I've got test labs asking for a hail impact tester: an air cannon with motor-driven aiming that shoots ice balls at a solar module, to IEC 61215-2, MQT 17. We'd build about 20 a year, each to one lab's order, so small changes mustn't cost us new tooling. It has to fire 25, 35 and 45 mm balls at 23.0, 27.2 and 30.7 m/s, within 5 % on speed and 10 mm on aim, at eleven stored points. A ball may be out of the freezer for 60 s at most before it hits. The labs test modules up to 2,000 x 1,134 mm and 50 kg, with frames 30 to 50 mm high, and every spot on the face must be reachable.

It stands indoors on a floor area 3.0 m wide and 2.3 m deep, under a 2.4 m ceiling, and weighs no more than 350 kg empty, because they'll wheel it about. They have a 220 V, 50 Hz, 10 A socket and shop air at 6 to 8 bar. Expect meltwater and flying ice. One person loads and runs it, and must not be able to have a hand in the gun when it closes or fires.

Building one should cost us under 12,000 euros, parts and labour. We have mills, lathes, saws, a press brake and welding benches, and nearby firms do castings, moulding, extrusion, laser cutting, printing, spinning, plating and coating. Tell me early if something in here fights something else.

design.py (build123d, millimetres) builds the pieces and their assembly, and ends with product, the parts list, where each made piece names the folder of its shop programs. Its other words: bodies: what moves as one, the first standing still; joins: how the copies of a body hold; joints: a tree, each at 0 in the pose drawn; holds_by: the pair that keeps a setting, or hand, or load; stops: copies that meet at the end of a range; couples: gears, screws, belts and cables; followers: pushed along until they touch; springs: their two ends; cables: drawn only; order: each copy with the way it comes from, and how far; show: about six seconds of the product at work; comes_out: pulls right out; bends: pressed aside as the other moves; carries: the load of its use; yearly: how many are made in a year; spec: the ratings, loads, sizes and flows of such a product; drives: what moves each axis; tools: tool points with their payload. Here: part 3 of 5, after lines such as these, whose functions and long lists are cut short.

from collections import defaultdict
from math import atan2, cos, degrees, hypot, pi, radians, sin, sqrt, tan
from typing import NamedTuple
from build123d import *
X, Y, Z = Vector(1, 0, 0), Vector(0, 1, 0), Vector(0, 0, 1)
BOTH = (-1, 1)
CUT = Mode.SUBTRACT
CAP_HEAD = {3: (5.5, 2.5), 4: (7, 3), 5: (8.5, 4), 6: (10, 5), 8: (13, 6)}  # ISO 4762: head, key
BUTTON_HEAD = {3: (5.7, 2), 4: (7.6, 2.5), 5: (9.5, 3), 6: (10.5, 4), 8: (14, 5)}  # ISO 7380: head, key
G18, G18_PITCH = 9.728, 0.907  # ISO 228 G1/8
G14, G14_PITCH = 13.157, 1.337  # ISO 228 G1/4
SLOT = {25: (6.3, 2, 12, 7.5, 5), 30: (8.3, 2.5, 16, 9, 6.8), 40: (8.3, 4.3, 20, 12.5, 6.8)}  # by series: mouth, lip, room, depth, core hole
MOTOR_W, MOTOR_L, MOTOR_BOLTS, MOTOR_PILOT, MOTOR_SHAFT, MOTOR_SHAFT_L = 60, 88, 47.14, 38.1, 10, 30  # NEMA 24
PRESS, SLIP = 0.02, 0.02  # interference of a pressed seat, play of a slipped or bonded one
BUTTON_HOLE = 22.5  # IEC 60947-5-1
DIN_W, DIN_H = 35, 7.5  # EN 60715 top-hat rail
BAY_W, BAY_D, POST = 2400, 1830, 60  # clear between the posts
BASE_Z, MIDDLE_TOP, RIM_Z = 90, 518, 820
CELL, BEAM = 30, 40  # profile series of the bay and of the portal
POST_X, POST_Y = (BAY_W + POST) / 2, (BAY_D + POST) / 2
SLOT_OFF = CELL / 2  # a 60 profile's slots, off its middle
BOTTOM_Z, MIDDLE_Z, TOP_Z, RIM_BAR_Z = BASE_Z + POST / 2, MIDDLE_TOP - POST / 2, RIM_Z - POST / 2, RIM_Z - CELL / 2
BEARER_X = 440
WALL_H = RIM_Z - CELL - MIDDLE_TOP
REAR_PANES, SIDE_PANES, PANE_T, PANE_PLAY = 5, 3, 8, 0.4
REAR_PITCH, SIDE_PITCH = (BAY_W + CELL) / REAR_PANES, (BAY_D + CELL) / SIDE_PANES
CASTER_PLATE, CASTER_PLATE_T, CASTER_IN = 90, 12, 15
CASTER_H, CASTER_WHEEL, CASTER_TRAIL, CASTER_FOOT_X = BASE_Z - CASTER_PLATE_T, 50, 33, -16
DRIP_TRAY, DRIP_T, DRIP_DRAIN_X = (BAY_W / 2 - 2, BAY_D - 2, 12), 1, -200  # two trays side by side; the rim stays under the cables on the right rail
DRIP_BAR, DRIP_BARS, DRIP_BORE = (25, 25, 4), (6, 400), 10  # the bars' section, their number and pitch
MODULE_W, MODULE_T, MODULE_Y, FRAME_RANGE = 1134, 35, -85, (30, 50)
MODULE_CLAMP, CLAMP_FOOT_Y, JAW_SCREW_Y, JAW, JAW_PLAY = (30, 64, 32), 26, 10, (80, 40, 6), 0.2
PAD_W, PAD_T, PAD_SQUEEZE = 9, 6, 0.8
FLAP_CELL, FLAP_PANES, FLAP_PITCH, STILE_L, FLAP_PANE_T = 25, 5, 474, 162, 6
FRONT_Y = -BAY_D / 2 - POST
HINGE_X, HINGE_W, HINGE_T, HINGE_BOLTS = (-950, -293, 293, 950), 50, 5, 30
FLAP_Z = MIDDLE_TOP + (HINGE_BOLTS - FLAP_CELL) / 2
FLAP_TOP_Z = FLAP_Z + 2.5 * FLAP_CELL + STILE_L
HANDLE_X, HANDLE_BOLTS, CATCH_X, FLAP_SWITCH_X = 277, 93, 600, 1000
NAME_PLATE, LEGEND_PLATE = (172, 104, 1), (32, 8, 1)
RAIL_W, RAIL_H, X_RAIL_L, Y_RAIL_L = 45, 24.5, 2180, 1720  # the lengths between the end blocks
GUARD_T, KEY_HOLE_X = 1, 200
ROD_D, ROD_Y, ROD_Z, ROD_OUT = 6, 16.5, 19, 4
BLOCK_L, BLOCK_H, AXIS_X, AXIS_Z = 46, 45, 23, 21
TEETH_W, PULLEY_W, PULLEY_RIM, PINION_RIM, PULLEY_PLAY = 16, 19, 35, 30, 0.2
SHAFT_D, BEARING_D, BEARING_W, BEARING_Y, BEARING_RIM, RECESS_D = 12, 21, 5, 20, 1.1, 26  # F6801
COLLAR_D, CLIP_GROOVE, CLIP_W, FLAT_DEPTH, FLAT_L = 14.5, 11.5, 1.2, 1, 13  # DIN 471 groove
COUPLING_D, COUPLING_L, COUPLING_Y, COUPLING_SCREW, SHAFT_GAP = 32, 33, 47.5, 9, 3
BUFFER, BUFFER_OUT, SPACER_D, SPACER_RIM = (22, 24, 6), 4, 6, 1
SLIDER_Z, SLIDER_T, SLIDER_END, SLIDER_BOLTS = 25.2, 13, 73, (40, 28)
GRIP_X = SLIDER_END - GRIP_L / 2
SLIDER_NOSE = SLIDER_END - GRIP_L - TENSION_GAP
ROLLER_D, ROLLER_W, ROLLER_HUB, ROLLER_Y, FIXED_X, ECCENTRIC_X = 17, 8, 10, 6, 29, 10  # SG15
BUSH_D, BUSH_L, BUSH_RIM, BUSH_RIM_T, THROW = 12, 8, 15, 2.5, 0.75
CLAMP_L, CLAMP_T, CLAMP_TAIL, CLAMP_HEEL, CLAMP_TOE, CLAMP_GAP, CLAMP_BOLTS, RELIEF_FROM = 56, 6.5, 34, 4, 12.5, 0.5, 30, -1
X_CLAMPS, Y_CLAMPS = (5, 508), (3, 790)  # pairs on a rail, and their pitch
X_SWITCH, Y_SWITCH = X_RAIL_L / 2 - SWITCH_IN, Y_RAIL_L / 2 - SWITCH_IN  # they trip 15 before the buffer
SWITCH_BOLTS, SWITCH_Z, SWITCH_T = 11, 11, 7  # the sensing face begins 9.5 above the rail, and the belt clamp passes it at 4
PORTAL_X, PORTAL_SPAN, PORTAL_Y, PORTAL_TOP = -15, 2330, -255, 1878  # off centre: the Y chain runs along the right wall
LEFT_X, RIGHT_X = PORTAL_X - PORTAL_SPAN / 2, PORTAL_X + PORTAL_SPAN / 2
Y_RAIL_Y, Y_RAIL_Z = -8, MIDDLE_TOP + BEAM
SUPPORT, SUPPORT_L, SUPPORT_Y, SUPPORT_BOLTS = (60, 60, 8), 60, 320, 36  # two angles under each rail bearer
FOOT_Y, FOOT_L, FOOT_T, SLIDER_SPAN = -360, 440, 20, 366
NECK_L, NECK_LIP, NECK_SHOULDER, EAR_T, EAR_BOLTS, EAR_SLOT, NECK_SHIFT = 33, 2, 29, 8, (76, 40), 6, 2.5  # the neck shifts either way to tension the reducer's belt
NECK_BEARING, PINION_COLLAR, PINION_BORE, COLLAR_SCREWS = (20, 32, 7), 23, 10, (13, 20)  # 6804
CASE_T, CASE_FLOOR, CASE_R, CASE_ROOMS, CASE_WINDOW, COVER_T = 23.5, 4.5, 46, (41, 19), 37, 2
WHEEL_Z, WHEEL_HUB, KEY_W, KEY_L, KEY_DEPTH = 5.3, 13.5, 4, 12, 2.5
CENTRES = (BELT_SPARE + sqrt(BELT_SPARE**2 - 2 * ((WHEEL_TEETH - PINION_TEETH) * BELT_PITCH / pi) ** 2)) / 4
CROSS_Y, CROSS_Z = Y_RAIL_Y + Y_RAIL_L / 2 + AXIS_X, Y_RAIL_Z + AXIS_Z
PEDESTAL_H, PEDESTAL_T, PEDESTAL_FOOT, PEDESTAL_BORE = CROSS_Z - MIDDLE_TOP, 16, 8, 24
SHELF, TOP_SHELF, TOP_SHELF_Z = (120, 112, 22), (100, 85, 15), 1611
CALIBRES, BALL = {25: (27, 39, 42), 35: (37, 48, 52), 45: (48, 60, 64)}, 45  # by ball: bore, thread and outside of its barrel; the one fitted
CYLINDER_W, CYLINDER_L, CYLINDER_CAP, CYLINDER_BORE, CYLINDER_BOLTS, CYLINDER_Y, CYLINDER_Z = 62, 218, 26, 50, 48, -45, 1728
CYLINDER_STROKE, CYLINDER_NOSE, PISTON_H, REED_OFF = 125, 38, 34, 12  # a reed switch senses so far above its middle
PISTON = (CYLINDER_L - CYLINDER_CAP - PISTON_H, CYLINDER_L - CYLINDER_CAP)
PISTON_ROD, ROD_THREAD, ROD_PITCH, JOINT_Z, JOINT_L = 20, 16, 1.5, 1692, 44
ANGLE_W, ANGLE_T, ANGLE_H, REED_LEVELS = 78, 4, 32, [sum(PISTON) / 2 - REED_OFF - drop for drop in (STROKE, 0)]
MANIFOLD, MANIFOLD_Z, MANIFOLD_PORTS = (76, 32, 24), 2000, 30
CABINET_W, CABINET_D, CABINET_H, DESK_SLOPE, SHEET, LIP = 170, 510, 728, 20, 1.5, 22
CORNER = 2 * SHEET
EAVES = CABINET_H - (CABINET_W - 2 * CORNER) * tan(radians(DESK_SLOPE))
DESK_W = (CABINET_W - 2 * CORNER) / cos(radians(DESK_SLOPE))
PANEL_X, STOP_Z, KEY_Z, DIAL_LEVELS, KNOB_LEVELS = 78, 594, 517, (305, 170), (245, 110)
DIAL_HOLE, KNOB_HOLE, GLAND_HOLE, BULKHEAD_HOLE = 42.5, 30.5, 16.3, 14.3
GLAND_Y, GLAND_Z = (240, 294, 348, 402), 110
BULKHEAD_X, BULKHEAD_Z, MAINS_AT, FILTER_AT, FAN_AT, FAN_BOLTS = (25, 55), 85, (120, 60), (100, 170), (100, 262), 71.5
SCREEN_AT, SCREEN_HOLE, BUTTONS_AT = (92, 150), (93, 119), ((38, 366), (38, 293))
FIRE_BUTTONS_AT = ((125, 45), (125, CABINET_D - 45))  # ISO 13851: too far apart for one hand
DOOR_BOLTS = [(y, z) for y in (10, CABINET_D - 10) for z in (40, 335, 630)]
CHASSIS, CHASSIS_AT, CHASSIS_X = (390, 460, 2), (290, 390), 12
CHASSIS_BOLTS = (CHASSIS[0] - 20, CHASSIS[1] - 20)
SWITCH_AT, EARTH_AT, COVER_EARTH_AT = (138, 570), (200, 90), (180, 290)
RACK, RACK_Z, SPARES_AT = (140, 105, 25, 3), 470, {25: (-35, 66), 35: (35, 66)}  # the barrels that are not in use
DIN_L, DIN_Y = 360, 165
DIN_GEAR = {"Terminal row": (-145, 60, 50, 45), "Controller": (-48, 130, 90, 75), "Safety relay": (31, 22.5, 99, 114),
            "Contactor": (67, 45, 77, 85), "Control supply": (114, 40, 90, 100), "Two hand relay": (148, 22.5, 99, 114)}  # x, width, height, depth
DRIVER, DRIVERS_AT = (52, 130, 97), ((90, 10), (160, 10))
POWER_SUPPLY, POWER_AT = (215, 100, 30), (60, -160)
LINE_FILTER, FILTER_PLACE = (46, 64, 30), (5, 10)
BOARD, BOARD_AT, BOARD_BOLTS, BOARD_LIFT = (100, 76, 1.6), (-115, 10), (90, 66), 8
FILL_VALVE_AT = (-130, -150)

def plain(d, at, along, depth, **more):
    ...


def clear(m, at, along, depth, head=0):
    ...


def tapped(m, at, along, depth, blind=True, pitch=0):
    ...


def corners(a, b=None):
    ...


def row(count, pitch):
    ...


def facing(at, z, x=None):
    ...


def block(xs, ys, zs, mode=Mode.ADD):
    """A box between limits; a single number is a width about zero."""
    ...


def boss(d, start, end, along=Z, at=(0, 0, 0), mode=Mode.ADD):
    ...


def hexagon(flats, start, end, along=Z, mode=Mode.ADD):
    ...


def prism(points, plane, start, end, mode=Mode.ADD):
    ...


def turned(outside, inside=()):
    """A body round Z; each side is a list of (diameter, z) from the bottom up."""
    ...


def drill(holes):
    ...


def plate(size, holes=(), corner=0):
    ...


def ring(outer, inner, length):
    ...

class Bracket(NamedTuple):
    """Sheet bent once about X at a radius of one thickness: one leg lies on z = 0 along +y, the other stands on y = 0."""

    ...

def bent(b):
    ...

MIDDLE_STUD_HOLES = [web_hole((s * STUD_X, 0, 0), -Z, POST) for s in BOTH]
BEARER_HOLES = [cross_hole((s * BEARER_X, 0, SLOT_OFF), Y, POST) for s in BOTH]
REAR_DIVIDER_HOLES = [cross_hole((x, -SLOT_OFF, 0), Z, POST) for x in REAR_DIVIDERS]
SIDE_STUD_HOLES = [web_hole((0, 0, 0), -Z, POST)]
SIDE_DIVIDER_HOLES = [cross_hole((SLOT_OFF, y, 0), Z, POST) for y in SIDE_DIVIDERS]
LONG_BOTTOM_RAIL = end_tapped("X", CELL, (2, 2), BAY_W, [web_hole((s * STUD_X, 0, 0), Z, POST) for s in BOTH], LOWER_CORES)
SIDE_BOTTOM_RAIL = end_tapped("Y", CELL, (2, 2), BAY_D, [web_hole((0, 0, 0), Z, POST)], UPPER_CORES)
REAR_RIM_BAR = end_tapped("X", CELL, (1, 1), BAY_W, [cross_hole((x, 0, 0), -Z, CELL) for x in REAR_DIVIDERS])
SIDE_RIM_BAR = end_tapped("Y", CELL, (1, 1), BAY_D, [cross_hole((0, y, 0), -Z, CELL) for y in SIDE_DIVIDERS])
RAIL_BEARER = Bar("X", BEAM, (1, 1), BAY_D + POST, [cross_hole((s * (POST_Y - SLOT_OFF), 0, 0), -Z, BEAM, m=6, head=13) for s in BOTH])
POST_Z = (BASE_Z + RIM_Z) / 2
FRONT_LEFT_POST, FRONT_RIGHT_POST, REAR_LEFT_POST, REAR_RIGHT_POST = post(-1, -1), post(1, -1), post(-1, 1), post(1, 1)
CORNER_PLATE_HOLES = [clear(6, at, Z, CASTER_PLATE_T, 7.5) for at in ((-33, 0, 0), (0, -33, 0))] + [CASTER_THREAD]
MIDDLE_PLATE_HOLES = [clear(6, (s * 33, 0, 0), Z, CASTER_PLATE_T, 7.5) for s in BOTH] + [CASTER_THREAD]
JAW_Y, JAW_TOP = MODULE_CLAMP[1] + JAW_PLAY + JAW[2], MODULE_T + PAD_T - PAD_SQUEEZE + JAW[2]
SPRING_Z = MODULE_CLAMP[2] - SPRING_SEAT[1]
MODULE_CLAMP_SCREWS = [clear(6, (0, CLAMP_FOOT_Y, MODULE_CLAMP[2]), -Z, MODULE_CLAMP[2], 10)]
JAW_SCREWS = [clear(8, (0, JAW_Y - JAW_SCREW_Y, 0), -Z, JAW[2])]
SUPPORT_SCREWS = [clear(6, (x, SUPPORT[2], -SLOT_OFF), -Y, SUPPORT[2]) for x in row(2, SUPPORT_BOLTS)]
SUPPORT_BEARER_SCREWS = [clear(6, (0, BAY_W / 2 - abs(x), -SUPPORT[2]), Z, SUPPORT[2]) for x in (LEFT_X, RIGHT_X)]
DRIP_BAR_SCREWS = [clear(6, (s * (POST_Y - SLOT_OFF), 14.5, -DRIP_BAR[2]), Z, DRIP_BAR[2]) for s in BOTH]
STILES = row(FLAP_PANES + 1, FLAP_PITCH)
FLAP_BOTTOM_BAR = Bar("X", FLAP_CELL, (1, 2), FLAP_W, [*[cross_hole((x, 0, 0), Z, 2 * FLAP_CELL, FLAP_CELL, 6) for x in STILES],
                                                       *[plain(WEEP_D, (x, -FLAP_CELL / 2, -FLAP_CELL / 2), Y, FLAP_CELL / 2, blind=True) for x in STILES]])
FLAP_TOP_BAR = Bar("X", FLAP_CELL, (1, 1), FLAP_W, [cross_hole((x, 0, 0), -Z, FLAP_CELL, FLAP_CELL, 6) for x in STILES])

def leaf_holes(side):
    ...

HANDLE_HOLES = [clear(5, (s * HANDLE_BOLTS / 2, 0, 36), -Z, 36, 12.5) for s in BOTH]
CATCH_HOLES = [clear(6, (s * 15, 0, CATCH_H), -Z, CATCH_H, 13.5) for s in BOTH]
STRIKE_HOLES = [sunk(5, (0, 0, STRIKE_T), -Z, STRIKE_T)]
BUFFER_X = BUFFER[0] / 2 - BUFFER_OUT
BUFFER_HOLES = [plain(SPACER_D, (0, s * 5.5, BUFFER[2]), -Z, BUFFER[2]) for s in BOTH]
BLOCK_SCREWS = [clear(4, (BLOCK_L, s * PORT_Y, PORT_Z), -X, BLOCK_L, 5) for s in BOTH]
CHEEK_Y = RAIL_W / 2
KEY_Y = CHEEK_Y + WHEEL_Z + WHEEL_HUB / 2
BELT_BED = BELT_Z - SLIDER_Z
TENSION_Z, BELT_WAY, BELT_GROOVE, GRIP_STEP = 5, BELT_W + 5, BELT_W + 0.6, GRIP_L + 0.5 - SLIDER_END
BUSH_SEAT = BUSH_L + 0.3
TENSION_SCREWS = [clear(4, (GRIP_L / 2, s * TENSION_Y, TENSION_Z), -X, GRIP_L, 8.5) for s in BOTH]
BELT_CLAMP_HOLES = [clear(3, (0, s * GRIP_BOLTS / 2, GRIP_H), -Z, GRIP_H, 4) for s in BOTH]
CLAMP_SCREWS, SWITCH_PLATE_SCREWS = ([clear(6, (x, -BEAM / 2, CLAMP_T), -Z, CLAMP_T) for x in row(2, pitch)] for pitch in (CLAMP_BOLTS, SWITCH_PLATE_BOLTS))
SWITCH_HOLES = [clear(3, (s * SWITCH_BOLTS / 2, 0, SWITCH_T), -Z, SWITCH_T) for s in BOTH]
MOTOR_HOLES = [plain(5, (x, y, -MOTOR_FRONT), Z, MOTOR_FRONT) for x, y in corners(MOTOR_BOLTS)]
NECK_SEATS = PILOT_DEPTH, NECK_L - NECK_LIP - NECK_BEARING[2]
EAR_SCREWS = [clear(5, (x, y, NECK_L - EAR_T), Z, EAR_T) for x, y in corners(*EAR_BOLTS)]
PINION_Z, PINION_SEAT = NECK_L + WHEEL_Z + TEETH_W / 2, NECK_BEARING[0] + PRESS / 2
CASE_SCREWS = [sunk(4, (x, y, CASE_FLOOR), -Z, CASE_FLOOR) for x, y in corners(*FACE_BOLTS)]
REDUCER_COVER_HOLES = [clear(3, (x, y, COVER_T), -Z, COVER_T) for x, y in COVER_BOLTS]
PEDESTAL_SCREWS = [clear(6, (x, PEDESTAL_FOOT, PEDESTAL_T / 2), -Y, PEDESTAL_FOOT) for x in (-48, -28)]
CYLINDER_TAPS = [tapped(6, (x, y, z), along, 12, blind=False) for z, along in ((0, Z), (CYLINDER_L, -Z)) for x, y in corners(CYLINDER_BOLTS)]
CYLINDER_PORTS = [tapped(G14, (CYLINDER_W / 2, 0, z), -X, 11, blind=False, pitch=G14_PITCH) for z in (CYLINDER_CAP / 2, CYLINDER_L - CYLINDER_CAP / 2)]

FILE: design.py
CYLINDER_ANGLE = Bracket(ANGLE_W, CYLINDER_W / 2 - CYLINDER_Y + 2, ANGLE_H, ANGLE_T, [
    *[clear(6, (s * CELL, ANGLE_T, 22), -Y, ANGLE_T) for s in BOTH],
    *[clear(6, (x, y - CYLINDER_Y, ANGLE_T), -Z, ANGLE_T) for x, y in corners(CYLINDER_BOLTS)], plain(CYLINDER_NOSE + 0.5, (0, -CYLINDER_Y, 0), Z, ANGLE_T)])


def make_cylinder_body():
    with BuildPart() as part:
        for z in (0, CYLINDER_L - CYLINDER_CAP):
            block(CYLINDER_W, CYLINDER_W, (z, z + CYLINDER_CAP))
        fillet(part.edges().filter_by(Axis.Z), 5)
        boss(CYLINDER_BORE + 6, 0, CYLINDER_L)
        for at in corners(CYLINDER_BOLTS):
            boss(7, 0, CYLINDER_L, at=at)
        boss(CYLINDER_NOSE, -18, 0)
        boss(CYLINDER_BORE, PISTON[0] - CYLINDER_STROKE, PISTON[1], mode=CUT)
        boss(PISTON_ROD + 0.1, -18, PISTON[0], mode=CUT)
        drill(CYLINDER_TAPS + CYLINDER_PORTS)
    return part.part


ROD_SHOULDER, ROD_END = -24, -52


def make_piston_rod():
    with BuildPart() as part:
        turned([(ROD_THREAD, ROD_END), (ROD_THREAD, ROD_SHOULDER), (PISTON_ROD, ROD_SHOULDER), (PISTON_ROD, PISTON[0]), (CYLINDER_BORE - 0.1, PISTON[0]), (CYLINDER_BORE - 0.1, PISTON[1])])
    return part.part


def make_reed_switch():
    """Clipped round a tie rod."""
    with BuildPart() as part:
        block((-4, 17), 8, 32)
        boss(7, -16, 16, mode=CUT)
    return part.part


def make_cylinder_angle():
    return bent(CYLINDER_ANGLE)


JOINT_END = TOP_SHELF_Z + 1 - JOINT_Z
JOINT_HOLES = [tapped(ROD_THREAD, (0, 0, 0), -Z, 20, blind=False, pitch=ROD_PITCH)]


def make_floating_joint():
    # Ball stud and socket as one
    with BuildPart() as part:
        turned([(ROD_THREAD, JOINT_END), (ROD_THREAD, -JOINT_L), (24, -JOINT_L), (31, 5 - JOINT_L), (31, -6), (25, 0)])
        drill(JOINT_HOLES)
    return part.part


MANIFOLD_SCREWS = [clear(6, (s * CELL, -9, MANIFOLD[2]), -Z, MANIFOLD[2], 12) for s in BOTH]
GALLERY_Y, GALLERY_Z = 3, MANIFOLD[2] / 2
MANIFOLD_TAPS = [tapped(G18, at, along, 8, pitch=G18_PITCH) for at, along in (
    ((MANIFOLD[0] / 2, GALLERY_Y, GALLERY_Z), -X), ((0, GALLERY_Y, MANIFOLD[2]), -Z), *[((s * MANIFOLD_PORTS / 2, MANIFOLD[1] / 2, GALLERY_Z), -Y) for s in BOTH])]
TANK_MANIFOLD_HOLES = [*MANIFOLD_SCREWS, *MANIFOLD_TAPS, plain(7, MANIFOLD_TAPS[0].at, -X, 58, blind=True)]


def make_tank_manifold():
    return plate(MANIFOLD, TANK_MANIFOLD_HOLES, 1)


def pipe_stem(flats):
    """A G1/8 stem under z = 0, and its hexagon."""
    boss(G18, -6, 0)
    hexagon(flats, 0, 5)


ELBOW_H, ELBOW_L = 13.5, 18


def elbow():
    pipe_stem(12)
    boss(11, 5, 19.5)
    boss(10.5, 0, ELBOW_L, X, (0, 0, ELBOW_H))
    boss(4.5, -6, ELBOW_H, mode=CUT)
    boss(6.1, -3, ELBOW_L, X, (0, 0, ELBOW_H), CUT)


def make_elbow_fitting():
    with BuildPart() as part:
        elbow()
    return part.part


def make_flow_control():
    with BuildPart() as part:
        boss(G14, -6, 0)
        hexagon(17, 0, 5)
        elbow()
        boss(7, 19.5, 26)
    return part.part


def make_pressure_transmitter():
    with BuildPart() as part:
        pipe_stem(19)
        boss(20, 5, 32)
        boss(12, 32, 38)
    return part.part


def make_relief_valve():
    with BuildPart() as part:
        pipe_stem(14)
        boss(13, 5, 40)
        boss(7, 40, 48)
    return part.part


PIVOT = 2


def dial_case(d, start, end):
    boss(d, start, end)
    boss(d - 7, end - 3, end, mode=CUT)
    boss(PIVOT + PRESS, end - 3, end - 0.5)


def make_tank_gauge():
    with BuildPart() as part:
        pipe_stem(12)
        dial_case(38, 5, 26)
    return part.part


def dial(d):
    with BuildPart() as part:
        boss(d - 0.2, 0, 1)
        boss(PIVOT + 1, 0, 1, mode=CUT)
        with BuildSketch(Plane.XY.offset(1)), PolarLocations(d / 2 - 3, 11, -45, 297):
            Rectangle(3.5, 0.7)
        extrude(amount=-0.3, mode=CUT)
    return part.part


def make_tank_gauge_dial():
    return dial(31)


def needle(length):
    # A moulded pointer, pushed on the gauge's spindle
    with BuildPart() as part:
        prism([(-5, -1), (length, -0.3), (length, 0.3), (-5, 1)], Plane.XY, 0, 0.6)
        boss(4, 0, 1.5)
        boss(PIVOT, 0, 1.5, mode=CUT)
    return part.part


def make_tank_gauge_needle():
    return needle(12)


AIR_VALVE = (66, 22, 30)
AIR_VALVE_HOLES = [clear(4, (s * CELL, 0, AIR_VALVE[2]), -Z, AIR_VALVE[2], 21.5) for s in BOTH]


def air_valve():
    """Body with two push-in ports at the front and two at the rear, and the coil on its top."""
    with BuildPart() as part:
        block(AIR_VALVE[0] + 6, AIR_VALVE[1], (0, AIR_VALVE[2]))
        block(22, AIR_VALVE[1], (AIR_VALVE[2], AIR_VALVE[2] + 24))
        for s in BOTH:
            boss(12, -20, 20, Y, (s * 16, 0, 15))
        drill(AIR_VALVE_HOLES)
    return part.part


def make_breech_valve():
    return air_valve()


def make_fill_valve():
    return air_valve()


JUNCTION = (76, 60, 26)
JUNCTION_HOLES = [clear(4, (s * CELL, 0, JUNCTION[2]), -Z, JUNCTION[2], 17.5) for s in BOTH]


def make_junction_box():
    with BuildPart() as part:
        block(JUNCTION[0], JUNCTION[1], (0, JUNCTION[2]))
        fillet(part.edges().filter_by(Axis.Z), 4)
        for x in row(5, 14):
            boss(11, -38, 38, Y, (x, 0, 13))  # keyed M8 sockets
        drill(JUNCTION_HOLES)
    return part.part


# ---- Cabinet

CABINET_SCREWS = [clear(6, (SHEET, y, z + SLOT_OFF - BASE_Z), -X, SHEET) for y in (130, 450) for z in (BOTTOM_Z, MIDDLE_Z)]
STANDOFF_HOLES = [plain(7.1, (0, CHASSIS_AT[0] + y, CHASSIS_AT[1] + z), X, SHEET) for y, z in corners(*CHASSIS_BOLTS)]
CABINET_SHELL_HOLES = [
    *CABINET_SCREWS, *STANDOFF_HOLES, plain(5, (0, *EARTH_AT), X, SHEET),
    *[plain(GLAND_HOLE, (0, y, GLAND_Z), X, SHEET) for y in GLAND_Y],
    *[plain(d, (PANEL_X, 0, z), Y, SHEET) for d, levels in ((BUTTON_HOLE, (STOP_Z, KEY_Z)), (DIAL_HOLE, DIAL_LEVELS), (KNOB_HOLE, KNOB_LEVELS)) for z in levels],
    *[plain(BULKHEAD_HOLE, (x, CABINET_D, z), -Y, SHEET) for x, z in (FILTER_AT, *[(x, BULKHEAD_Z) for x in BULKHEAD_X])],
    *[plain(d, (x, CABINET_D, z), -Y, SHEET) for d, (x, z) in ((GLAND_HOLE, MAINS_AT), (BUTTON_HOLE, SWITCH_AT))],
    *[plain(8, (FAN_AT[0] + x, CABINET_D, FAN_AT[1] + z), -Y, SHEET) for x in row(6, 11) for z in row(6, 11) if hypot(x, z) < 34],
    *[plain(5.4, (CABINET_W, y, z), -X, SHEET) for y, z in DOOR_BOLTS],
]
FAN_SCREWS = [clear(4, (FAN_AT[0] + x, CABINET_D, FAN_AT[1] + z), -Y, SHEET) for x, z in corners(FAN_BOLTS)]


def make_cabinet_shell():
    with BuildPart() as part:
        with BuildSketch(Plane.XY.offset(SHEET)):
            with Locations((CABINET_W / 2, CABINET_D / 2)):
                RectangleRounded(CABINET_W, CABINET_D, CORNER)
                RectangleRounded(CABINET_W - 2 * SHEET, CABINET_D - 2 * SHEET, SHEET, mode=CUT)
            with Locations((CABINET_W, CABINET_D / 2)):
                Rectangle(4 * SHEET, CABINET_D - 2 * LIP, mode=CUT)
        extrude(amount=CABINET_H - SHEET)
        prism([(CORNER, CABINET_H), (CABINET_W - CORNER, EAVES), (CABINET_W, EAVES), (CABINET_W, CABINET_H)], Plane.XZ, -CABINET_D, 0, CUT)
        drill(CABINET_SHELL_HOLES + FAN_SCREWS)
    return part.part


def make_cabinet_floor():
    return plate((CABINET_W, CABINET_D, SHEET), corner=CORNER)


def make_cabinet_desk():
    with BuildPart() as part:
        with BuildSketch():
            Rectangle(DESK_W, CABINET_D, align=Align.MIN)
            with Locations(SCREEN_AT):
                RectangleRounded(SCREEN_HOLE[0] + 0.6, SCREEN_HOLE[1] + 0.6, 0.5, mode=CUT)
            with Locations(*BUTTONS_AT, *FIRE_BUTTONS_AT):
                Circle(BUTTON_HOLE / 2, mode=CUT)
        extrude(amount=SHEET)
    return part.part


DOOR_HOLES = [clear(4, (y, z, SHEET), -Z, SHEET) for y, z in DOOR_BOLTS]


def make_cabinet_cover():
    with BuildPart() as part:
        with BuildSketch():
            RectangleRounded(CABINET_D, EAVES, CORNER, align=Align.MIN)
            with Locations((CABINET_D / 2, 110)), GridLocations(90, 12, 3, 6):
                SlotOverall(70, 4, mode=CUT)  # air inlet
        extrude(amount=SHEET)
        drill([*DOOR_HOLES, plain(5, COVER_EARTH_AT, Z, SHEET)])
    return part.part


BARREL_RACK = Bracket(*RACK, [plain(CALIBRES[ball][2] + 1, at, Z, RACK[3]) for ball, at in SPARES_AT.items()])


def make_barrel_rack():
    return bent(BARREL_RACK)


def make_legend_plate():
    return plate(LEGEND_PLATE, corner=1)


def lug_holes(size):
    return [clear(4, (0, s * (size[1] / 2 + 6), 3), -Z, 3) for s in BOTH]


DIN_HOLES = [clear(4, (x, 0, 1), -Z, 1) for x in row(3, 160)]
LUGGED = [(DRIVER, DRIVERS_AT[0]), (DRIVER, DRIVERS_AT[1]), (POWER_SUPPLY, POWER_AT), (LINE_FILTER, FILTER_PLACE)]
CHASSIS_SCREWS = [clear(4, (x, y, CHASSIS[2]), -Z, CHASSIS[2]) for x, y in corners(*CHASSIS_BOLTS)]
CHASSIS_TAPS = [tapped(4, (at[0] + h.at.X, at[1] + h.at.Y, CHASSIS[2]), -Z, CHASSIS[2], blind=False)
                for holes, at in [(DIN_HOLES, (0, DIN_Y)), (AIR_VALVE_HOLES, FILL_VALVE_AT), *[(lug_holes(size), at) for size, at in LUGGED]] for h in holes]
BOARD_HOLES = [plain(3.2, (x, y, BOARD[2]), -Z, BOARD[2]) for x, y in corners(*BOARD_BOLTS)]
MOUNTING_PLATE_HOLES = [*CHASSIS_SCREWS, *CHASSIS_TAPS, *[plain(4.2, (BOARD_AT[0] + x, BOARD_AT[1] + y, 0), Z, CHASSIS[2]) for x, y in corners(*BOARD_BOLTS)]]


def make_mounting_plate():
    return plate(CHASSIS, MOUNTING_PLATE_HOLES, 4)


def make_shot_board():
    return plate(BOARD, BOARD_HOLES)


def make_din_rail():
    half = [(13.5, 0), (13.5, DIN_H - 1), (DIN_W / 2, DIN_H - 1), (DIN_W / 2, DIN_H), (12.5, DIN_H), (12.5, 1)]
    with BuildPart() as part:
        prism(half + [(-u, v) for u, v in reversed(half)], Plane.YZ, -DIN_L / 2, DIN_L / 2)
        drill(DIN_HOLES)
    return part.part


def din_device(name):
    """A case with a terminal step above and below, and a clip round the rail's lips."""
    _, w, h, depth = DIN_GEAR[name]
    with BuildPart() as part:
        block(w, h, (3, 0.7 * depth))
        block(w, 0.55 * h, (3, depth))
        block(w, DIN_W, (DIN_H - 1, DIN_H), CUT)
        block(w, DIN_W - 3, (0, DIN_H), CUT)
    return part.part


def make_terminal_row():
    return din_device("Terminal row")


def make_controller():
    return din_device("Controller")


def make_safety_relay():
    return din_device("Safety relay")


def make_two_hand_relay():
    return din_device("Two hand relay")


def make_contactor():
    return din_device("Contactor")


def make_control_supply():
    return din_device("Control supply")


def lugged_case(size, fins=0):
    with BuildPart() as part:
        block(size[0], size[1], (0, size[2]))
        block(24, size[1] + 22, (0, 3))
        for z in row(fins, 10):
            block((size[0] / 2 - 12, size[0] / 2), size[1], (size[2] / 2 + z - 3, size[2] / 2 + z + 3), CUT)
        drill(lug_holes(size))
    return part.part


def make_stepper_driver():
    return lugged_case(DRIVER, fins=8)


def make_motor_supply():
    return lugged_case(POWER_SUPPLY)


def make_mains_filter():
    return lugged_case(LINE_FILTER)


FAN_HOLES = [tapped(4, (x, y, 0), Z, 10, blind=False) for x, y in corners(FAN_BOLTS)]


def make_cabinet_fan():
    # Frame and impeller as one
    with BuildPart() as part:
        with BuildSketch():
            RectangleRounded(80, 80, 4)
            Circle(38, mode=CUT)
            Circle(16)
            with PolarLocations(27, 7):
                Rectangle(25, 3)
        extrude(amount=25)
        drill(FAN_HOLES)
    return part.part


# Panel parts: the panel's face is z = 0, and a threaded neck reaches through it to a nut.


def button_neck():
    boss(22, -16, 0)
    block(15, 15, (-50, -16))


def make_stop_button_body():
    with BuildPart() as part:
        button_neck()
        boss(22, 0, 2)
        boss(30, 2, 18)
    return part.part


def make_stop_button_head():
    with BuildPart() as part:
        turned([(20, 18), (20, 24), (34, 26), (34, 33), (28, 36), (14, 37.5)])
    return part.part


def make_stop_button_shroud():
    with BuildPart() as part:
        turned([(48, 0), (58, 36)], [(22, 0), (22, 2), (44, 2), (54, 36)])
        block(70, (-40, -10), (2, 40), CUT)
    return part.part


def make_key_switch():
    with BuildPart() as part:
        button_neck()
        block(27, (0, 23), (0, 2))
        boss(28, 0, 12)
    return part.part


def make_switch_key():
    with BuildPart() as part:
        block(2, 8, (12, 20))
        boss(20, -1, 1, X, (0, 0, 27))
        with Locations((0, -14, 27)):
            Torus(7, 0.9)
    return part.part


def make_mains_switch():
    with BuildPart() as part:
        button_neck()
        block(48, 48, (0, 5))
        boss(34, 5, 12)
        block(8, 34, (12, 28))
    return part.part


def push_button():
    with BuildPart() as part:
        button_neck()
        boss(29, 0, 11)
        boss(23, 11, 15)
    return part.part


def make_start_button():
    return push_button()


def make_reset_button():
    return push_button()


def make_fire_button():
    """Flat, so that no forearm or elbow can hold it down."""
    with BuildPart() as part:
        button_neck()
        boss(26, 0, 2)
        boss(17, 1.5, 2, mode=CUT)
    return part.part


def make_touch_panel():
    with BuildPart() as part:
        block(SCREEN_HOLE[0] + 9, SCREEN_HOLE[1] + 9, (0, 5))
        fillet(part.edges().filter_by(Axis.Z), 4)
        block(56, 96, (4, 5), CUT)
        block(*SCREEN_HOLE, (-28, 0))
        for s in BOTH:
            edge = s * SCREEN_HOLE[0] / 2
            prism([(edge, -SHEET), (edge + s * 0.9, -SHEET), (edge, -10)], Plane.XZ, -20, 20)
            block((edge - s * 1.5, edge - s * 4), SCREEN_HOLE[1], (-28, 0), CUT)
    return part.part


def make_panel_gauge():
    with BuildPart() as part:
        boss(42, -24, 0)
        boss(12, -42, -24)
        dial_case(51, 0, 7)
    return part.part


def make_panel_gauge_dial():
    return dial(44)


def make_panel_gauge_needle():
    return needle(17)


def make_regulator():
    """It goes in from behind, knob first."""
    with BuildPart() as part:
        boss(26, 8, 52)
        fillet(part.edges().sort_by(Axis.Z)[-1], 3)
        with BuildSketch(Plane.XY.offset(30)), PolarLocations(13.6, 12):
            Circle(1.5)
        extrude(amount=22, mode=CUT)
        boss(30, -SHEET, 8)
        block(40, 40, (-42, -SHEET))
        boss(12, -34, 34, X, (0, 0, -26))
        boss(12, -54, -42)
    return part.part


def make_bulkhead_union():
    with BuildPart() as part:
        boss(14, -20, 0)
        hexagon(17, 0, 5)
        boss(12, 5, 12)
        boss(6.2, -20, 12, mode=CUT)
    return part.part


FILTER_PORT, BRANCH_L, BRANCH_PITCH = tapped(G18, (0, 0, -20), Z, 8, blind=False, pitch=G18_PITCH), 27, 12


def make_branch_fitting():
    with BuildPart() as part:
        pipe_stem(12)
        block(12, BRANCH_PITCH, (5, BRANCH_L))
        for y in row(2, BRANCH_PITCH):
            boss(12, 5, BRANCH_L, at=(0, y))
            boss(6.1, 7, BRANCH_L, at=(0, y), mode=CUT)
        block(4.5, BRANCH_PITCH, (7, 11), CUT)
        boss(4.5, -6, 8, mode=CUT)
    return part.part


def make_air_filter():
    with BuildPart() as part:
        boss(14, -20, 0)
        hexagon(17, 0, 8)
        block(40, 36, (8, 78))
        boss(34, 18, 85, -Y, (0, 0, 29))
        boss(26, 18, 34, Y, (0, 0, 62))
        boss(13, 78, 98)
        drill([FILTER_PORT])
    return part.part


def make_cable_gland():
    with BuildPart() as part:
        turned([(16, -8), (16, 0), (15.2, 0), (15.2, 5.5), (21.2, 5.5), (21.2, 19), (15.2, 25)])
        hexagon(19, 0, 3.5)
        boss(9, -8, 25, mode=CUT)
    return part.part


def make_mains_plug():
    with BuildPart() as part:
        block(36, (0, 34), (0, 30))
        fillet(part.edges().filter_by(Axis.Y), 8)
        for x, z in ((-7, 10), (7, 10), (0, 22)):
            block((x - 0.75, x + 0.75), (34, 52), (z - 3, z + 3))
    return part.part


# ---- Fasteners


def make_screw(kind, m, length):
    with BuildPart() as part:
        shank = [(0.8 * m, -length), (m, 0.1 * m - length)]
        if kind == "Cap":
            (head, key), top = CAP_HEAD[m], m
            turned(shank + [(m, 0), (head, 0), (head, 0.9 * m), (0.9 * head, top)])
        elif kind == "Button":
            (head, key), top = BUTTON_HEAD[m], 0.55 * m
            turned(shank + [(m, 0), (head, 0), (head, 0.1 * m), (0.8 * head, 0.35 * m), (1.2 * key, top)])
        elif kind == "Countersunk":
            key, top = BUTTON_HEAD[m][1], 0
            turned(shank + [(m, -0.62 * m), (2.24 * m, 0)])
        else:
            key, top = m / 2, 0
            turned(shank + [(m, 0)])
        hexagon(key, top - 0.45 * m, top, mode=CUT)
    return part.part


NUT_T = {6: 3.4, 8: 4.5}


def make_hammer_nut(slot, m):
    """Drops through the slot's mouth; a quarter turn brings its square corners against the walls."""
    half, width = slot - 0.3, slot
    with BuildPart() as part:
        turned([(slot + 2, -NUT_T[slot]), (2 * half, -2), (2 * half, 0), (slot - 0.2, 0), (slot - 0.2, 1.2)], [(m, -NUT_T[slot]), (m, 1.2)])
        block(width, 2 * slot, 12, Mode.INTERSECT)
        for s in BOTH:
            block((0, s * width / 2), (s * slot / 2, s * half), (-2, 0))
    return part.part


PANEL_NUTS = {12: (1, 17), 14: (1, 17), 16: (1.5, 22), 22: (1, 27), 30: (1.5, 34), 42: (1.5, 48)}  # pitch, across flats


def hex_nut(m, flats, height):
    with BuildPart() as part:
        hexagon(flats, 0, height)
        boss(m, 0, height, mode=CUT)
    return part.part


def make_panel_nut(m):
    return hex_nut(m, PANEL_NUTS[m][1], 5)


def make_rod_nut():
    return hex_nut(ROD_THREAD, 24, 8)


def make_earth_nut():
    return hex_nut(5, 8, 4.7)


def make_earth_stud():
    with BuildPart() as part:
        boss(5, 0, 12)
    return part.part


def make_earth_lug():
    with BuildPart() as part:
        boss(10, 0, 1)
        block(5, (3, 18), (0, 1))
        block(5, (10, 18), (0, 5))
        boss(5.3, 0, 1, mode=CUT)
    return part.part


def make_clinch_nut():
    with BuildPart() as part:
        turned([(5.4, -0.9), (5.4, 0), (7.9, 0), (7.9, 2)], [(4, -0.9), (4, 2)])
    return part.part


def make_plate_standoff():
    return ring(STANDOFF_HOLES[0].d, 4, CHASSIS_X)


def make_board_standoff():
    return ring(4.2, 3, BOARD_LIFT + CHASSIS[2])


# ---- Where each copy sits, and the order in which they go together

PLACES, BODIES, JOINS, ORDER = defaultdict(list), defaultdict(list, frame=[]), [], []

class Bench:
    """A sub-assembly. Places and moves are in its own frame; moves lead from a copy's place outward."""

    lock = None  # what the screws are locked with

    def __init__(self, name, body="frame", frame=Location()):
        self.name, self.body, self.frame, self.steps = name, body, frame, []

    def way(self, move):
        return (self.frame * Pos(move)).position - self.frame.position

    def copy(self, piece, spot, body=None):
        if self.lock and " screw M" in piece:
            piece += f", {self.lock}"
        PLACES[piece].append(self.frame * spot)
        name = f"{piece}-{len(PLACES[piece])}"
        BODIES[body or self.body].append(name)
        return name

    def step(self, names, *moves, **more):
        ways = [self.way(move) for move in moves]
        if len(ways) == 1:
            more |= {"from": xyz(ways[0].normalized()), "travel": round(ways[0].length, 1)}
        elif ways:
            more |= {"path": [xyz(way) for way in ways]}
        self.steps.append({"put": names, **more})
        return names

    def put(self, piece, spots, *moves, body=None, join=None, **more):
        names = [self.copy(piece, spot, body) for spot in (spots if isinstance(spots, list) else [spots])]
        JOINS.extend([name, *join] for name in names if join)
        return self.step(names, *moves, **more)[0]

    def unit(self, parts, *moves):
        """The parts of one bought unit, each as (piece, place) or (piece, place, body)."""
        return self.step([self.copy(*part) for part in parts], *moves)

    def take(self, other, *moves, **more):
        ORDER.append({"group": other.name, "steps": other.steps})
        self.step([f"@{other.name}"], *moves, **more)

    def screw(self, screw, spot, holes, body=None, then=()):
        length, sides = float(screw.rpartition("x")[2]), defaultdict(list)
        for h in holes:
            sunken = h.head[1] if h.head else 0
            seat = spot * facing(h.at + h.along * sunken, -h.along)
            sides[tuple(xyz(seat.z_axis.direction * (length + sunken + 2)))].append(seat)
        for move, seats in sides.items():
            self.put(screw, seats, Vector(move), *then, body=body)

    def set_screw(self, spot, z, shaft_d, body=None, length=8):
        """Bears on the flat of a shaft that lies along the place's z."""
        seat = spot * facing((shaft_d / 2 - FLAT_DEPTH + length, 0, z), X)
        self.put(f"Set screw M5x{length}", seat, seat.z_axis.direction * 28, body=body)

    def nuts(self, screw, spot, holes, cell, slot):
        """Hammer nuts behind those holes, in slots of that series which run along the place's direction slot."""
        for h in holes:
            seat = spot * facing(h.at + h.along * (h.depth + SLOT[cell][1]), -h.along, slot)
            axis = (self.frame * seat).z_axis
            self.put(f"Hammer nut {SLOT[cell][0]:.0f} {screw.split()[-1].split('x')[0]}", seat, seat.z_axis.direction * 12,
                     turn={"at": xyz(axis.position), "axis": xyz(axis.direction), "angle": -90})

    def bolt_on(self, piece, spot, holes, screw, cell, slot):
        self.nuts(screw, spot, holes, cell, slot)
        name = self.put(piece, spot, (spot * facing((0, 0, 0), -holes[0].along)).z_axis.direction * 15)
        self.screw(screw, spot, holes)
        return name

    def screw_on(self, piece, spot, holes, screw, travel=15, body=None):
        name = self.put(piece, spot, (spot * facing((0, 0, 0), -holes[0].along)).z_axis.direction * travel, body=body)
        self.screw(screw, spot, holes, body)
        return name


def xyz(v):
    return [round(c, 4) + 0.0 for c in Vector(v)]


def out(spot, travel):
    return spot.z_axis.direction * travel


def from_behind(holes):
    return [h._replace(at=h.at + h.along * h.depth, along=-h.along) for h in holes]


def crossing(bar):
    return [h for h in bar.holes if h.head]


def wall(name, frame, along, bottom, middle, studs, rim=None):
    """Bottom and middle rail with their studs and, for a closed wall, dividers, panes and rim bar."""
    b = Bench(name, frame=frame)
    b.put(middle, Pos(Z=MIDDLE_Z))
    if rim:
        rim_name, rim_bar, pane_name, panes, divider_holes = rim
        outer = divider_holes[0].at - along * divider_holes[0].at.dot(along) + Z * POST / 2
        b.put("Wall divider", [Pos(h.at.X, h.at.Y, MIDDLE_TOP + WALL_H / 2) for h in divider_holes], Z * 20)
        b.screw("Cap screw M8x70", Pos(Z=MIDDLE_Z), divider_holes)
        b.put(pane_name, [facing(outer + along * u + Z * (MIDDLE_TOP + (WALL_H - PANE_PLAY) / 2), along.cross(Z), along) * Pos(Z=-PANE_T / 2) for u in panes], Z * (WALL_H + 20))
        b.screw_on(rim_name, Pos(outer + Z * RIM_BAR_Z), crossing(rim_bar), "Cap screw M8x40")
    b.put("Frame stud", [Pos(h.at.X, h.at.Y, (BOTTOM_Z + MIDDLE_Z) / 2) for h in studs], -Z * 20)
    b.screw("Cap screw M8x25", Pos(Z=MIDDLE_Z), studs)
    b.screw_on(bottom[0], Pos(Z=BOTTOM_Z), crossing(bottom[1]), "Cap screw M8x25")
    return b


POSTS = {(-1, -1): ("Front left post", FRONT_LEFT_POST), (1, -1): ("Front right post", FRONT_RIGHT_POST),
         (-1, 1): ("Rear left post", REAR_LEFT_POST), (1, 1): ("Rear right post", REAR_RIGHT_POST)}


def post_screws(b, sx, sy, axis):
    holes = [h for h in POSTS[sx, sy][1].holes if h.along.dot(axis)]
    b.screw("Cap screw M8x70", Pos(sx * POST_X, sy * POST_Y, POST_Z), [h for h in holes if h.head[1] < CELL])
    b.screw("Cap screw M8x40", Pos(sx * POST_X, sy * POST_Y, POST_Z), [h for h in holes if h.head[1] > CELL])


def side_frame(name, sx):
    b = Bench(f"{name} side")
    b.take(wall(f"{name} wall", Pos(sx * POST_X) * Rot(Z=90 - 90 * sx), Y, ("Side bottom rail", SIDE_BOTTOM_RAIL), "Side middle rail", SIDE_STUD_HOLES,
                ("Side rim bar", SIDE_RIM_BAR, "Side pane", row(SIDE_PANES, SIDE_PITCH), SIDE_DIVIDER_HOLES)))
    for sy in BOTH:
        corner = b.put(POSTS[sx, sy][0], Pos(sx * POST_X, sy * POST_Y, POST_Z), Y * sy * 30)
        post_screws(b, sx, sy, Y)
        b.put("Post cap", Pos(sx * POST_X, sy * POST_Y, RIM_Z), Z * 15, join=(corner, "press"))
    return b


MODULE_CLAMPS = {f"clamp {k}": Pos(x, MODULE_Y + y, MIDDLE_TOP) * Rot(Z=0 if y > 0 else 180) for k, (x, y) in enumerate(corners(2 * BEARER_X, MODULE_W), 1)}


def fit_underside(b):
    """Drip trays first, for the casters' plates reach under them."""
    for s in BOTH:
        t, spot = Bench(f"drip tray {(s + 3) // 2}"), Pos(s * BAY_W / 4, 0, BASE_Z)
        bars = [Pos(x, 0, BASE_Z) * Rot(Z=90) for x in row(*DRIP_BARS) if x * s > 0]
        pan = t.put("Drip tray", spot)
        t.put("Drip bar", bars, -Z * 20, join=(pan, "glue"))
        t.put("Drip drain", spot * Pos(DRIP_DRAIN_X, 0, 0), -Z * 30, join=(pan, "glue"))
        if s < 0:
            t.put("Drip cap", Pos(0, 0, BASE_Z + DRIP_TRAY[2]), Z * 20, join=(pan, "glue"))
        for bar in bars:
            b.nuts("Cap screw M6x12", bar, DRIP_BAR_SCREWS, CELL, Y)
        b.take(t, -Z * 30)
        for bar in bars:
            b.screw("Cap screw M6x12", bar, DRIP_BAR_SCREWS)
    for sy in BOTH:
        for sx, swivel in ((-1, -35), (0, 145), (1, 105)):
            at = Pos(sx * (POST_X - CASTER_IN), sy * (POST_Y - CASTER_IN))
            turn = degrees(atan2(sy, sx)) - 45 if sx else 0
            name, holes = ("Corner plate", CORNER_PLATE_HOLES[:2]) if sx else ("Middle plate", MIDDLE_PLATE_HOLES[:2])
            spot = at * Pos(Z=CASTER_H) * Rot(Z=turn)
            for h in holes:
                b.nuts("Cap screw M6x12", spot, [h], CELL, h.at.normalized())
            b.screw_on(name, spot, holes, "Cap screw M6x12")
            at *= Rot(Z=swivel)
            b.unit([("Caster body", at), ("Caster wheel", at * Pos(CASTER_TRAIL, 0, CASTER_WHEEL / 2)),
                    ("Caster foot", at * Pos(CASTER_FOOT_X)), ("Caster thumbwheel", at * Pos(CASTER_FOOT_X))], -Z * 20)


def fit_bay(b):
    long_bottom = "Long bottom rail", LONG_BOTTOM_RAIL
    b.take(side_frame("left", -1))
    b.take(wall("front wall", Pos(Y=-POST_Y), X, long_bottom, "Front middle rail", MIDDLE_STUD_HOLES), X * 30)
    b.take(wall("rear wall", Pos(Y=POST_Y) * Rot(Z=180), X, long_bottom, "Rear middle rail", MIDDLE_STUD_HOLES,
                ("Rear rim bar", REAR_RIM_BAR, "Rear pane", row(REAR_PANES, REAR_PITCH), REAR_DIVIDER_HOLES)), X * 30)
    b.put("Front top rail", Pos(0, -POST_Y, TOP_Z), X * 30)
    b.take(side_frame("right", 1), X * 30)
    for sx, sy in POSTS:
        post_screws(b, sx, sy, X)
    b.put("Module bearer", [Pos(s * BEARER_X, 0, MIDDLE_Z) for s in BOTH], Z * 400)
    for s in BOTH:
        b.screw("Cap screw M8x70", Pos(0, s * POST_Y, MIDDLE_Z) * Rot(Z=90 + 90 * s), BEARER_HOLES)
    for name, spot in MODULE_CLAMPS.items():
        b.bolt_on("Module clamp", spot, MODULE_CLAMP_SCREWS, "Cap screw M6x30", CELL, Y)
        b.put("Jaw spring", spot * Pos(0, JAW_SCREW_Y, SPRING_Z), Z * 20)
        j, top = Bench(f"{name} jaw", f"{name} jaw", spot), Pos(0, JAW_Y, JAW_TOP) * Rot(Z=180)
        jaw = j.put("Clamp jaw", top)
        j.put("Module pad", top * Pos(0, JAW[0] - PAD_W / 2, -JAW[2] - PAD_T), -Z * 10, join=(jaw, "glue"))
        b.take(j, Z * 40)
        b.screw("Button screw M8x45", spot * top, JAW_SCREWS, f"{name} screw")


HINGE_AT = Vector(0, FRONT_Y - HINGE_T, MIDDLE_TOP)


def fit_flap(main):
    b, mid = Bench("flap", "flap"), FRONT_Y + FLAP_CELL / 2
    stile_z = FLAP_Z + 2 * FLAP_CELL + STILE_L / 2
    b.put("Flap bottom bar", Pos(0, mid, FLAP_Z + FLAP_CELL))
    b.put("Flap stile", [Pos(x, mid, stile_z) for x in STILES], Z * 20)
    b.screw("Cap screw M6x55", Pos(0, mid, FLAP_Z + FLAP_CELL), crossing(FLAP_BOTTOM_BAR))
    first = b.put("Flap pane", [facing((x, mid + FLAP_PANE_T / 2, stile_z - PANE_PLAY / 2), -Y, X) for x in row(FLAP_PANES, FLAP_PITCH)], Z * (STILE_L + 20))
    b.screw_on("Flap top bar", Pos(0, mid, FLAP_TOP_Z), FLAP_TOP_BAR.holes, "Cap screw M6x30")
    b.put("Name plate", facing((STILES[0] + (FLAP_CELL + NAME_PLATE[0]) / 2 + 1, mid - FLAP_PANE_T / 2, stile_z + (STILE_L - NAME_PLATE[1]) / 2 - 5), -Y, X), -Y * 20, join=(first, "glue"))
    for s in BOTH:
        b.bolt_on("Handle", facing((s * HANDLE_X, FRONT_Y, FLAP_TOP_Z), -Y, X), HANDLE_HOLES, "Cap screw M5x30", FLAP_CELL, X)
        b.bolt_on("Catch strike", facing((s * CATCH_X, FRONT_Y + FLAP_CELL, FLAP_TOP_Z), Y, X), STRIKE_HOLES, "Countersunk screw M5x10", FLAP_CELL, X)
    for name, x in (("Magnetic catch", -CATCH_X), ("Magnetic catch", CATCH_X), ("Flap switch", FLAP_SWITCH_X)):
        main.bolt_on(name, facing((x, SLOT_OFF - POST_Y, RIM_Z - POST), -Z, X), CATCH_HOLES, "Cap screw M6x16", CELL, X)
    main.take(b, -Y * 60)
    for x in HINGE_X:
        spot, screw = facing(HINGE_AT + X * x, -Y, X), "Countersunk screw M5x12"
        b.nuts(screw, spot, leaf_holes(1), FLAP_CELL, X)
        main.nuts(screw, spot, leaf_holes(-1), CELL, X)
        main.unit([("Fixed hinge leaf", spot), ("Moving hinge leaf", spot, "flap")], -Y * 20)
        main.screw(screw, spot, leaf_holes(-1))
        main.screw(screw, spot, leaf_holes(1), "flap")


def slider(name, body, frame):
    b = Bench(name, body, frame)
    b.put("Slider plate", Pos())
    b.put("Eccentric bush", [Pos(s * (ECCENTRIC_X - THROW), ROLLER_Y, BUSH_SEAT - BUSH_L) * Rot(Z=90 - 90 * s) for s in BOTH], Z * 20)
    rollers = [Pos(s * x, y, ROD_Z - SLIDER_Z) for s in BOTH for x, y in ((FIXED_X, -ROLLER_Y), (ECCENTRIC_X, ROLLER_Y))]
    b.put("Roller washer", [at * Pos(Z=ROLLER_HUB / 2) for at in rollers], -Z * 10)
    b.put("Track roller", rollers, -Z * 10)
    b.put("Button screw M5x20", [at * facing((0, 0, -ROLLER_HUB / 2), -Z) for at in rollers], -Z * 25)
    b.screw_on("Tension block", Pos(GRIP_X), TENSION_SCREWS, "Cap screw M4x35")
    b.put("Set screw M5x16", facing((SLIDER_NOSE + 16, 0, TENSION_Z), X), X * 40)  # locks the tension
    return b


def end_block(name, body, frame, shaft_name, shaft_body, side):
    b = Bench(name, body, frame)
    axis = facing((AXIS_X, 0, AXIS_Z), Y * side, Z)
    housing = b.put("End block", Pos())
    cheeks = [axis, axis * Rot(X=180)]
    b.put("Pulley", axis, -X * 50, body=shaft_body)
    for cheek in cheeks:
        b.put("Pulley spacer", cheek * Pos(Z=PULLEY_W / 2 + PULLEY_PLAY), out(cheek, 20), body=shaft_body)
    seats = [cheek * Pos(Z=BEARING_Y - BEARING_W) for cheek in cheeks]
    rings = [b.unit([("Flanged bearing outer", spot), ("Flanged bearing inner", spot, shaft_body)], out(spot, 15)) for spot in seats]
    spindle = b.put(shaft_name, axis, out(axis, 80), body=shaft_body)
    for outer, inner in rings:  # slip fits with retaining compound: the thin rings keep their clearance
        JOINS.extend([[outer, housing, "glue"], [inner, spindle, "glue"]])
    b.put("Circlip", axis * Pos(Z=-BEARING_Y - 1), out(axis, -35), body=shaft_body)
    b.set_screw(axis, 0, SHAFT_D, shaft_body)
    b.put("End buffer", Pos(BUFFER_X, 0, BLOCK_H), Z * 10)
    b.put("Buffer spacer", [Pos(BUFFER_X, h.at.Y, BLOCK_H) for h in BUFFER_HOLES], Z * 10)
    b.screw("Button screw M3x12", Pos(BUFFER_X, 0, BLOCK_H + SPACER_RIM), BUFFER_HOLES)
    return b


def rail_unit(name, size, body, frame, moving, sliders, shaft_name, side):
    """Body, rods, sliders, end blocks and belt; the driven end is at +x, its shaft's collar toward that side."""
    b, length = Bench(name, body, frame), {"X": X_RAIL_L, "Y": Y_RAIL_L}[size]
    rail = b.put(f"{size} rail body", Pos())
    b.put(f"{size} guide rod", [Pos(0, s * ROD_Y, ROD_Z) for s in BOTH], X * (length + 20), join=(rail, "crimp"))
    for k, spot in enumerate(sliders, 1):
        b.take(slider(f"{name} slider {k}", moving, frame * spot), X * length)
    for s, end, spindle, turning in ((1, "drive", shaft_name, f"{size} drive shaft"), (-1, "idler", "Idler shaft", f"{name} idler")):
        spot = Rot(Z=90 - 90 * s) * Pos(length / 2)
        b.put("Nip guard", spot * facing((-GUARD_T, 0, 0), X, Y), X * s * 20)
        b.take(end_block(f"{name} {end} end", body, frame * spot, spindle, turning, side * s), X * s * 20)
        b.screw("Cap screw M4x50", spot, BLOCK_SCREWS)
    b.put(f"{size} belt", facing((-length / 2 - AXIS_X, 0, AXIS_Z), Y, Z), in_place="threaded")
    for grip in [spot * Pos(x, 0, BELT_BED) for spot in sliders for x in ((GRIP_X, -GRIP_X) if len(sliders) == 1 else (GRIP_X,))]:
        b.screw_on("Belt clamp", grip, BELT_CLAMP_HOLES, "Cap screw M3x16", body=moving)
    return b


def clamp_rail(b, frame, clamps, switch=0):
    def beside(x, s):
        return frame * facing((x, s * BEAM / 2, 0), Y * s, X * -s)

    for x in row(*clamps):
        for s in BOTH:
            b.bolt_on("Rail clamp", beside(x, s), CLAMP_SCREWS, "Button screw M6x16", BEAM, X)
    for spot in [beside(end * switch, 1) for end in BOTH if switch]:
        b.bolt_on("Switch plate", spot, SWITCH_PLATE_SCREWS, "Button screw M6x16", BEAM, X)
        b.screw_on("Limit switch", spot * Pos(0, SWITCH_Z, CLAMP_T), SWITCH_HOLES, "Cap screw M3x10")


def motor(spot, rotor_body):
    return [("Motor stator", spot), ("Motor flange", spot), ("Motor end cap", spot), ("Motor rotor", spot, rotor_body)]


def pinion_cartridge(frame):
    """The bearings are pressed on by their inner rings; the outer rings slip into the neck, with retaining compound."""
    turning, flat_up = "Y rotor", Rot(Z=90)
    b, p = Bench("pinion cartridge", frame=frame), Bench("pinion shaft", frame=frame)
    housing, spindle = b.put("Reducer neck", Pos()), p.put("Pinion shaft", flat_up, body=turning)
    for s, z in zip(BOTH, NECK_SEATS):
        outer, inner = p.unit([("Neck bearing outer", Pos(Z=z)), ("Neck bearing inner", Pos(Z=z), turning)], Z * s * 35)
        JOINS.extend([[outer, housing, "glue"], [inner, spindle, "press"]])
    b.take(p, -Z * 60)
    b.put("Reducer pinion", flat_up * Pos(Z=PINION_Z), Z * 25, body=turning)
    b.set_screw(flat_up, PINION_Z, PINION_BORE, turning, length=5)
    return b


def fit_y_axis(main):
    turning = "Y drive shaft"
    b, line = Bench("cross shaft"), facing((PORTAL_X, CROSS_Y, CROSS_Z), X, Z)
    spindle = b.put("Cross shaft", line, body=turning)
    pedestals = [facing((s * BEARER_X - PEDESTAL_T / 2, CROSS_Y, CROSS_Z - PEDESTAL_H), X, Y) for s in BOTH]
    for s, spot in zip(BOTH, pedestals):
        p, seat = Bench(f"pedestal {(s + 3) // 2}"), spot * Pos(0, PEDESTAL_H, PEDESTAL_T - 6)
        housing = p.put("Shaft pedestal", spot)
        outer, inner = p.unit([("Pedestal bearing outer", seat), ("Pedestal bearing inner", seat, turning)], X * 15)
        JOINS.extend([[outer, housing, "glue"], [inner, spindle, "glue"]])  # retaining compound
        b.take(p, X * s * 750)
        main.nuts("Cap screw M6x16", spot, PEDESTAL_SCREWS, CELL, X)
    hubs = [line * Pos(Z=s * (PORTAL_SPAN / 2 - COUPLING_Y)) for s in BOTH]
    couplings = [b.put("Shaft coupling", hub, X * s * 30, body=turning) for s, hub in zip(BOTH, hubs)]
    main.take(b, Z * 320)
    for spot in pedestals:
        main.screw("Cap screw M6x16", spot, PEDESTAL_SCREWS)

    sliders = [Pos(FOOT_Y - Y_RAIL_Y + s * SLIDER_SPAN / 2, 0, SLIDER_Z) * Rot(Z=90 - 90 * s) for s in BOTH]
    bearer = Pos(-Y_RAIL_Y, 0, -BEAM / 2)
    case = facing((CROSS_Y - Y_RAIL_Y, 0, AXIS_Z), -Y, Z) * Pos(Z=CHEEK_Y) * Rot(Z=-90)
    neck = case * Pos(0, CENTRES, -NECK_L)
    for s, name, x, shaft_name, hub, coupler, tie in zip(BOTH, ("left rail", "right rail"), (LEFT_X, RIGHT_X), ("Stub shaft", "Reducer shaft"), hubs, couplings, SUPPORT_BEARER_SCREWS):
        frame = facing((x, Y_RAIL_Y, Y_RAIL_Z), Z, Y)
        b = rail_unit(name, "Y", "frame", frame, "portal", sliders, shaft_name, -1)
        b.put("Rail bearer", bearer, -Z * 20)
        clamp_rail(b, Pos(), Y_CLAMPS, Y_SWITCH if s > 0 else 0)
        if s > 0:
            b.screw_on("Reducer case", case, CASE_SCREWS, "Countersunk screw M4x12", 30)
            b.put("Parallel key", case * facing((0, SHAFT_D / 2 - KEY_DEPTH, KEY_Y - CHEEK_Y), Y, Z), Z * 6, -Y * 30, body=turning)
            b.put("Reducer wheel", case * Pos(Z=WHEEL_Z), -Y * 30, body=turning)
            b.put("Circlip", case * Pos(Z=WHEEL_Z + WHEEL_HUB), -Y * 15, body=turning)
            b.take(pinion_cartridge(frame * neck), Y * 30)
            b.put("Reducer belt", case * Pos(Z=WHEEL_Z + TEETH_W / 2), in_place="threaded")  # over the pinion's rim, then onto the wheel; the neck is drawn up to tension it
            b.screw("Cap screw M5x20", neck, EAR_SCREWS)
            b.screw_on("Reducer cover", case * Pos(Z=CASE_T), REDUCER_COVER_HOLES, "Button screw M3x10")
        main.nuts("Cap screw M6x35", frame * bearer, RAIL_BEARER.holes, CELL, Y)
        main.take(b, Z * 25, X * -s * 15, -Y * (BAY_D + 150), aside={coupler: xyz(X * -s * 20)})
        for end, hole in zip(BOTH, RAIL_BEARER.holes):
            main.screw("Cap screw M6x35", frame * bearer, [hole], then=[X * -s * 200, Z * 100, Y * -end * 200, Z * 200])
        for z in BOTH:
            main.set_screw(hub, z * COUPLING_SCREW, SHAFT_D, turning)
        for y in row(2, 2 * SUPPORT_Y):
            spot = Pos(s * BAY_W / 2, y, MIDDLE_TOP) * Rot(Z=90 * s)
            main.nuts("Cap screw M6x20", spot, [tie], BEAM, X)
            main.bolt_on("Bearer support", spot, SUPPORT_SCREWS, "Button screw M6x16", CELL, X)
            main.screw("Cap screw M6x20", spot, [tie])

    face = frame * neck * Rot(Z=90)
    main.unit(motor(face, "Y rotor"), -X * 40, Z * 250)
    main.screw("Cap screw M4x16", face, MOTOR_HOLES, then=[-X * MOTOR_L])
    for z in COLLAR_SCREWS:
        main.set_screw(face, z, MOTOR_SHAFT, "Y rotor")
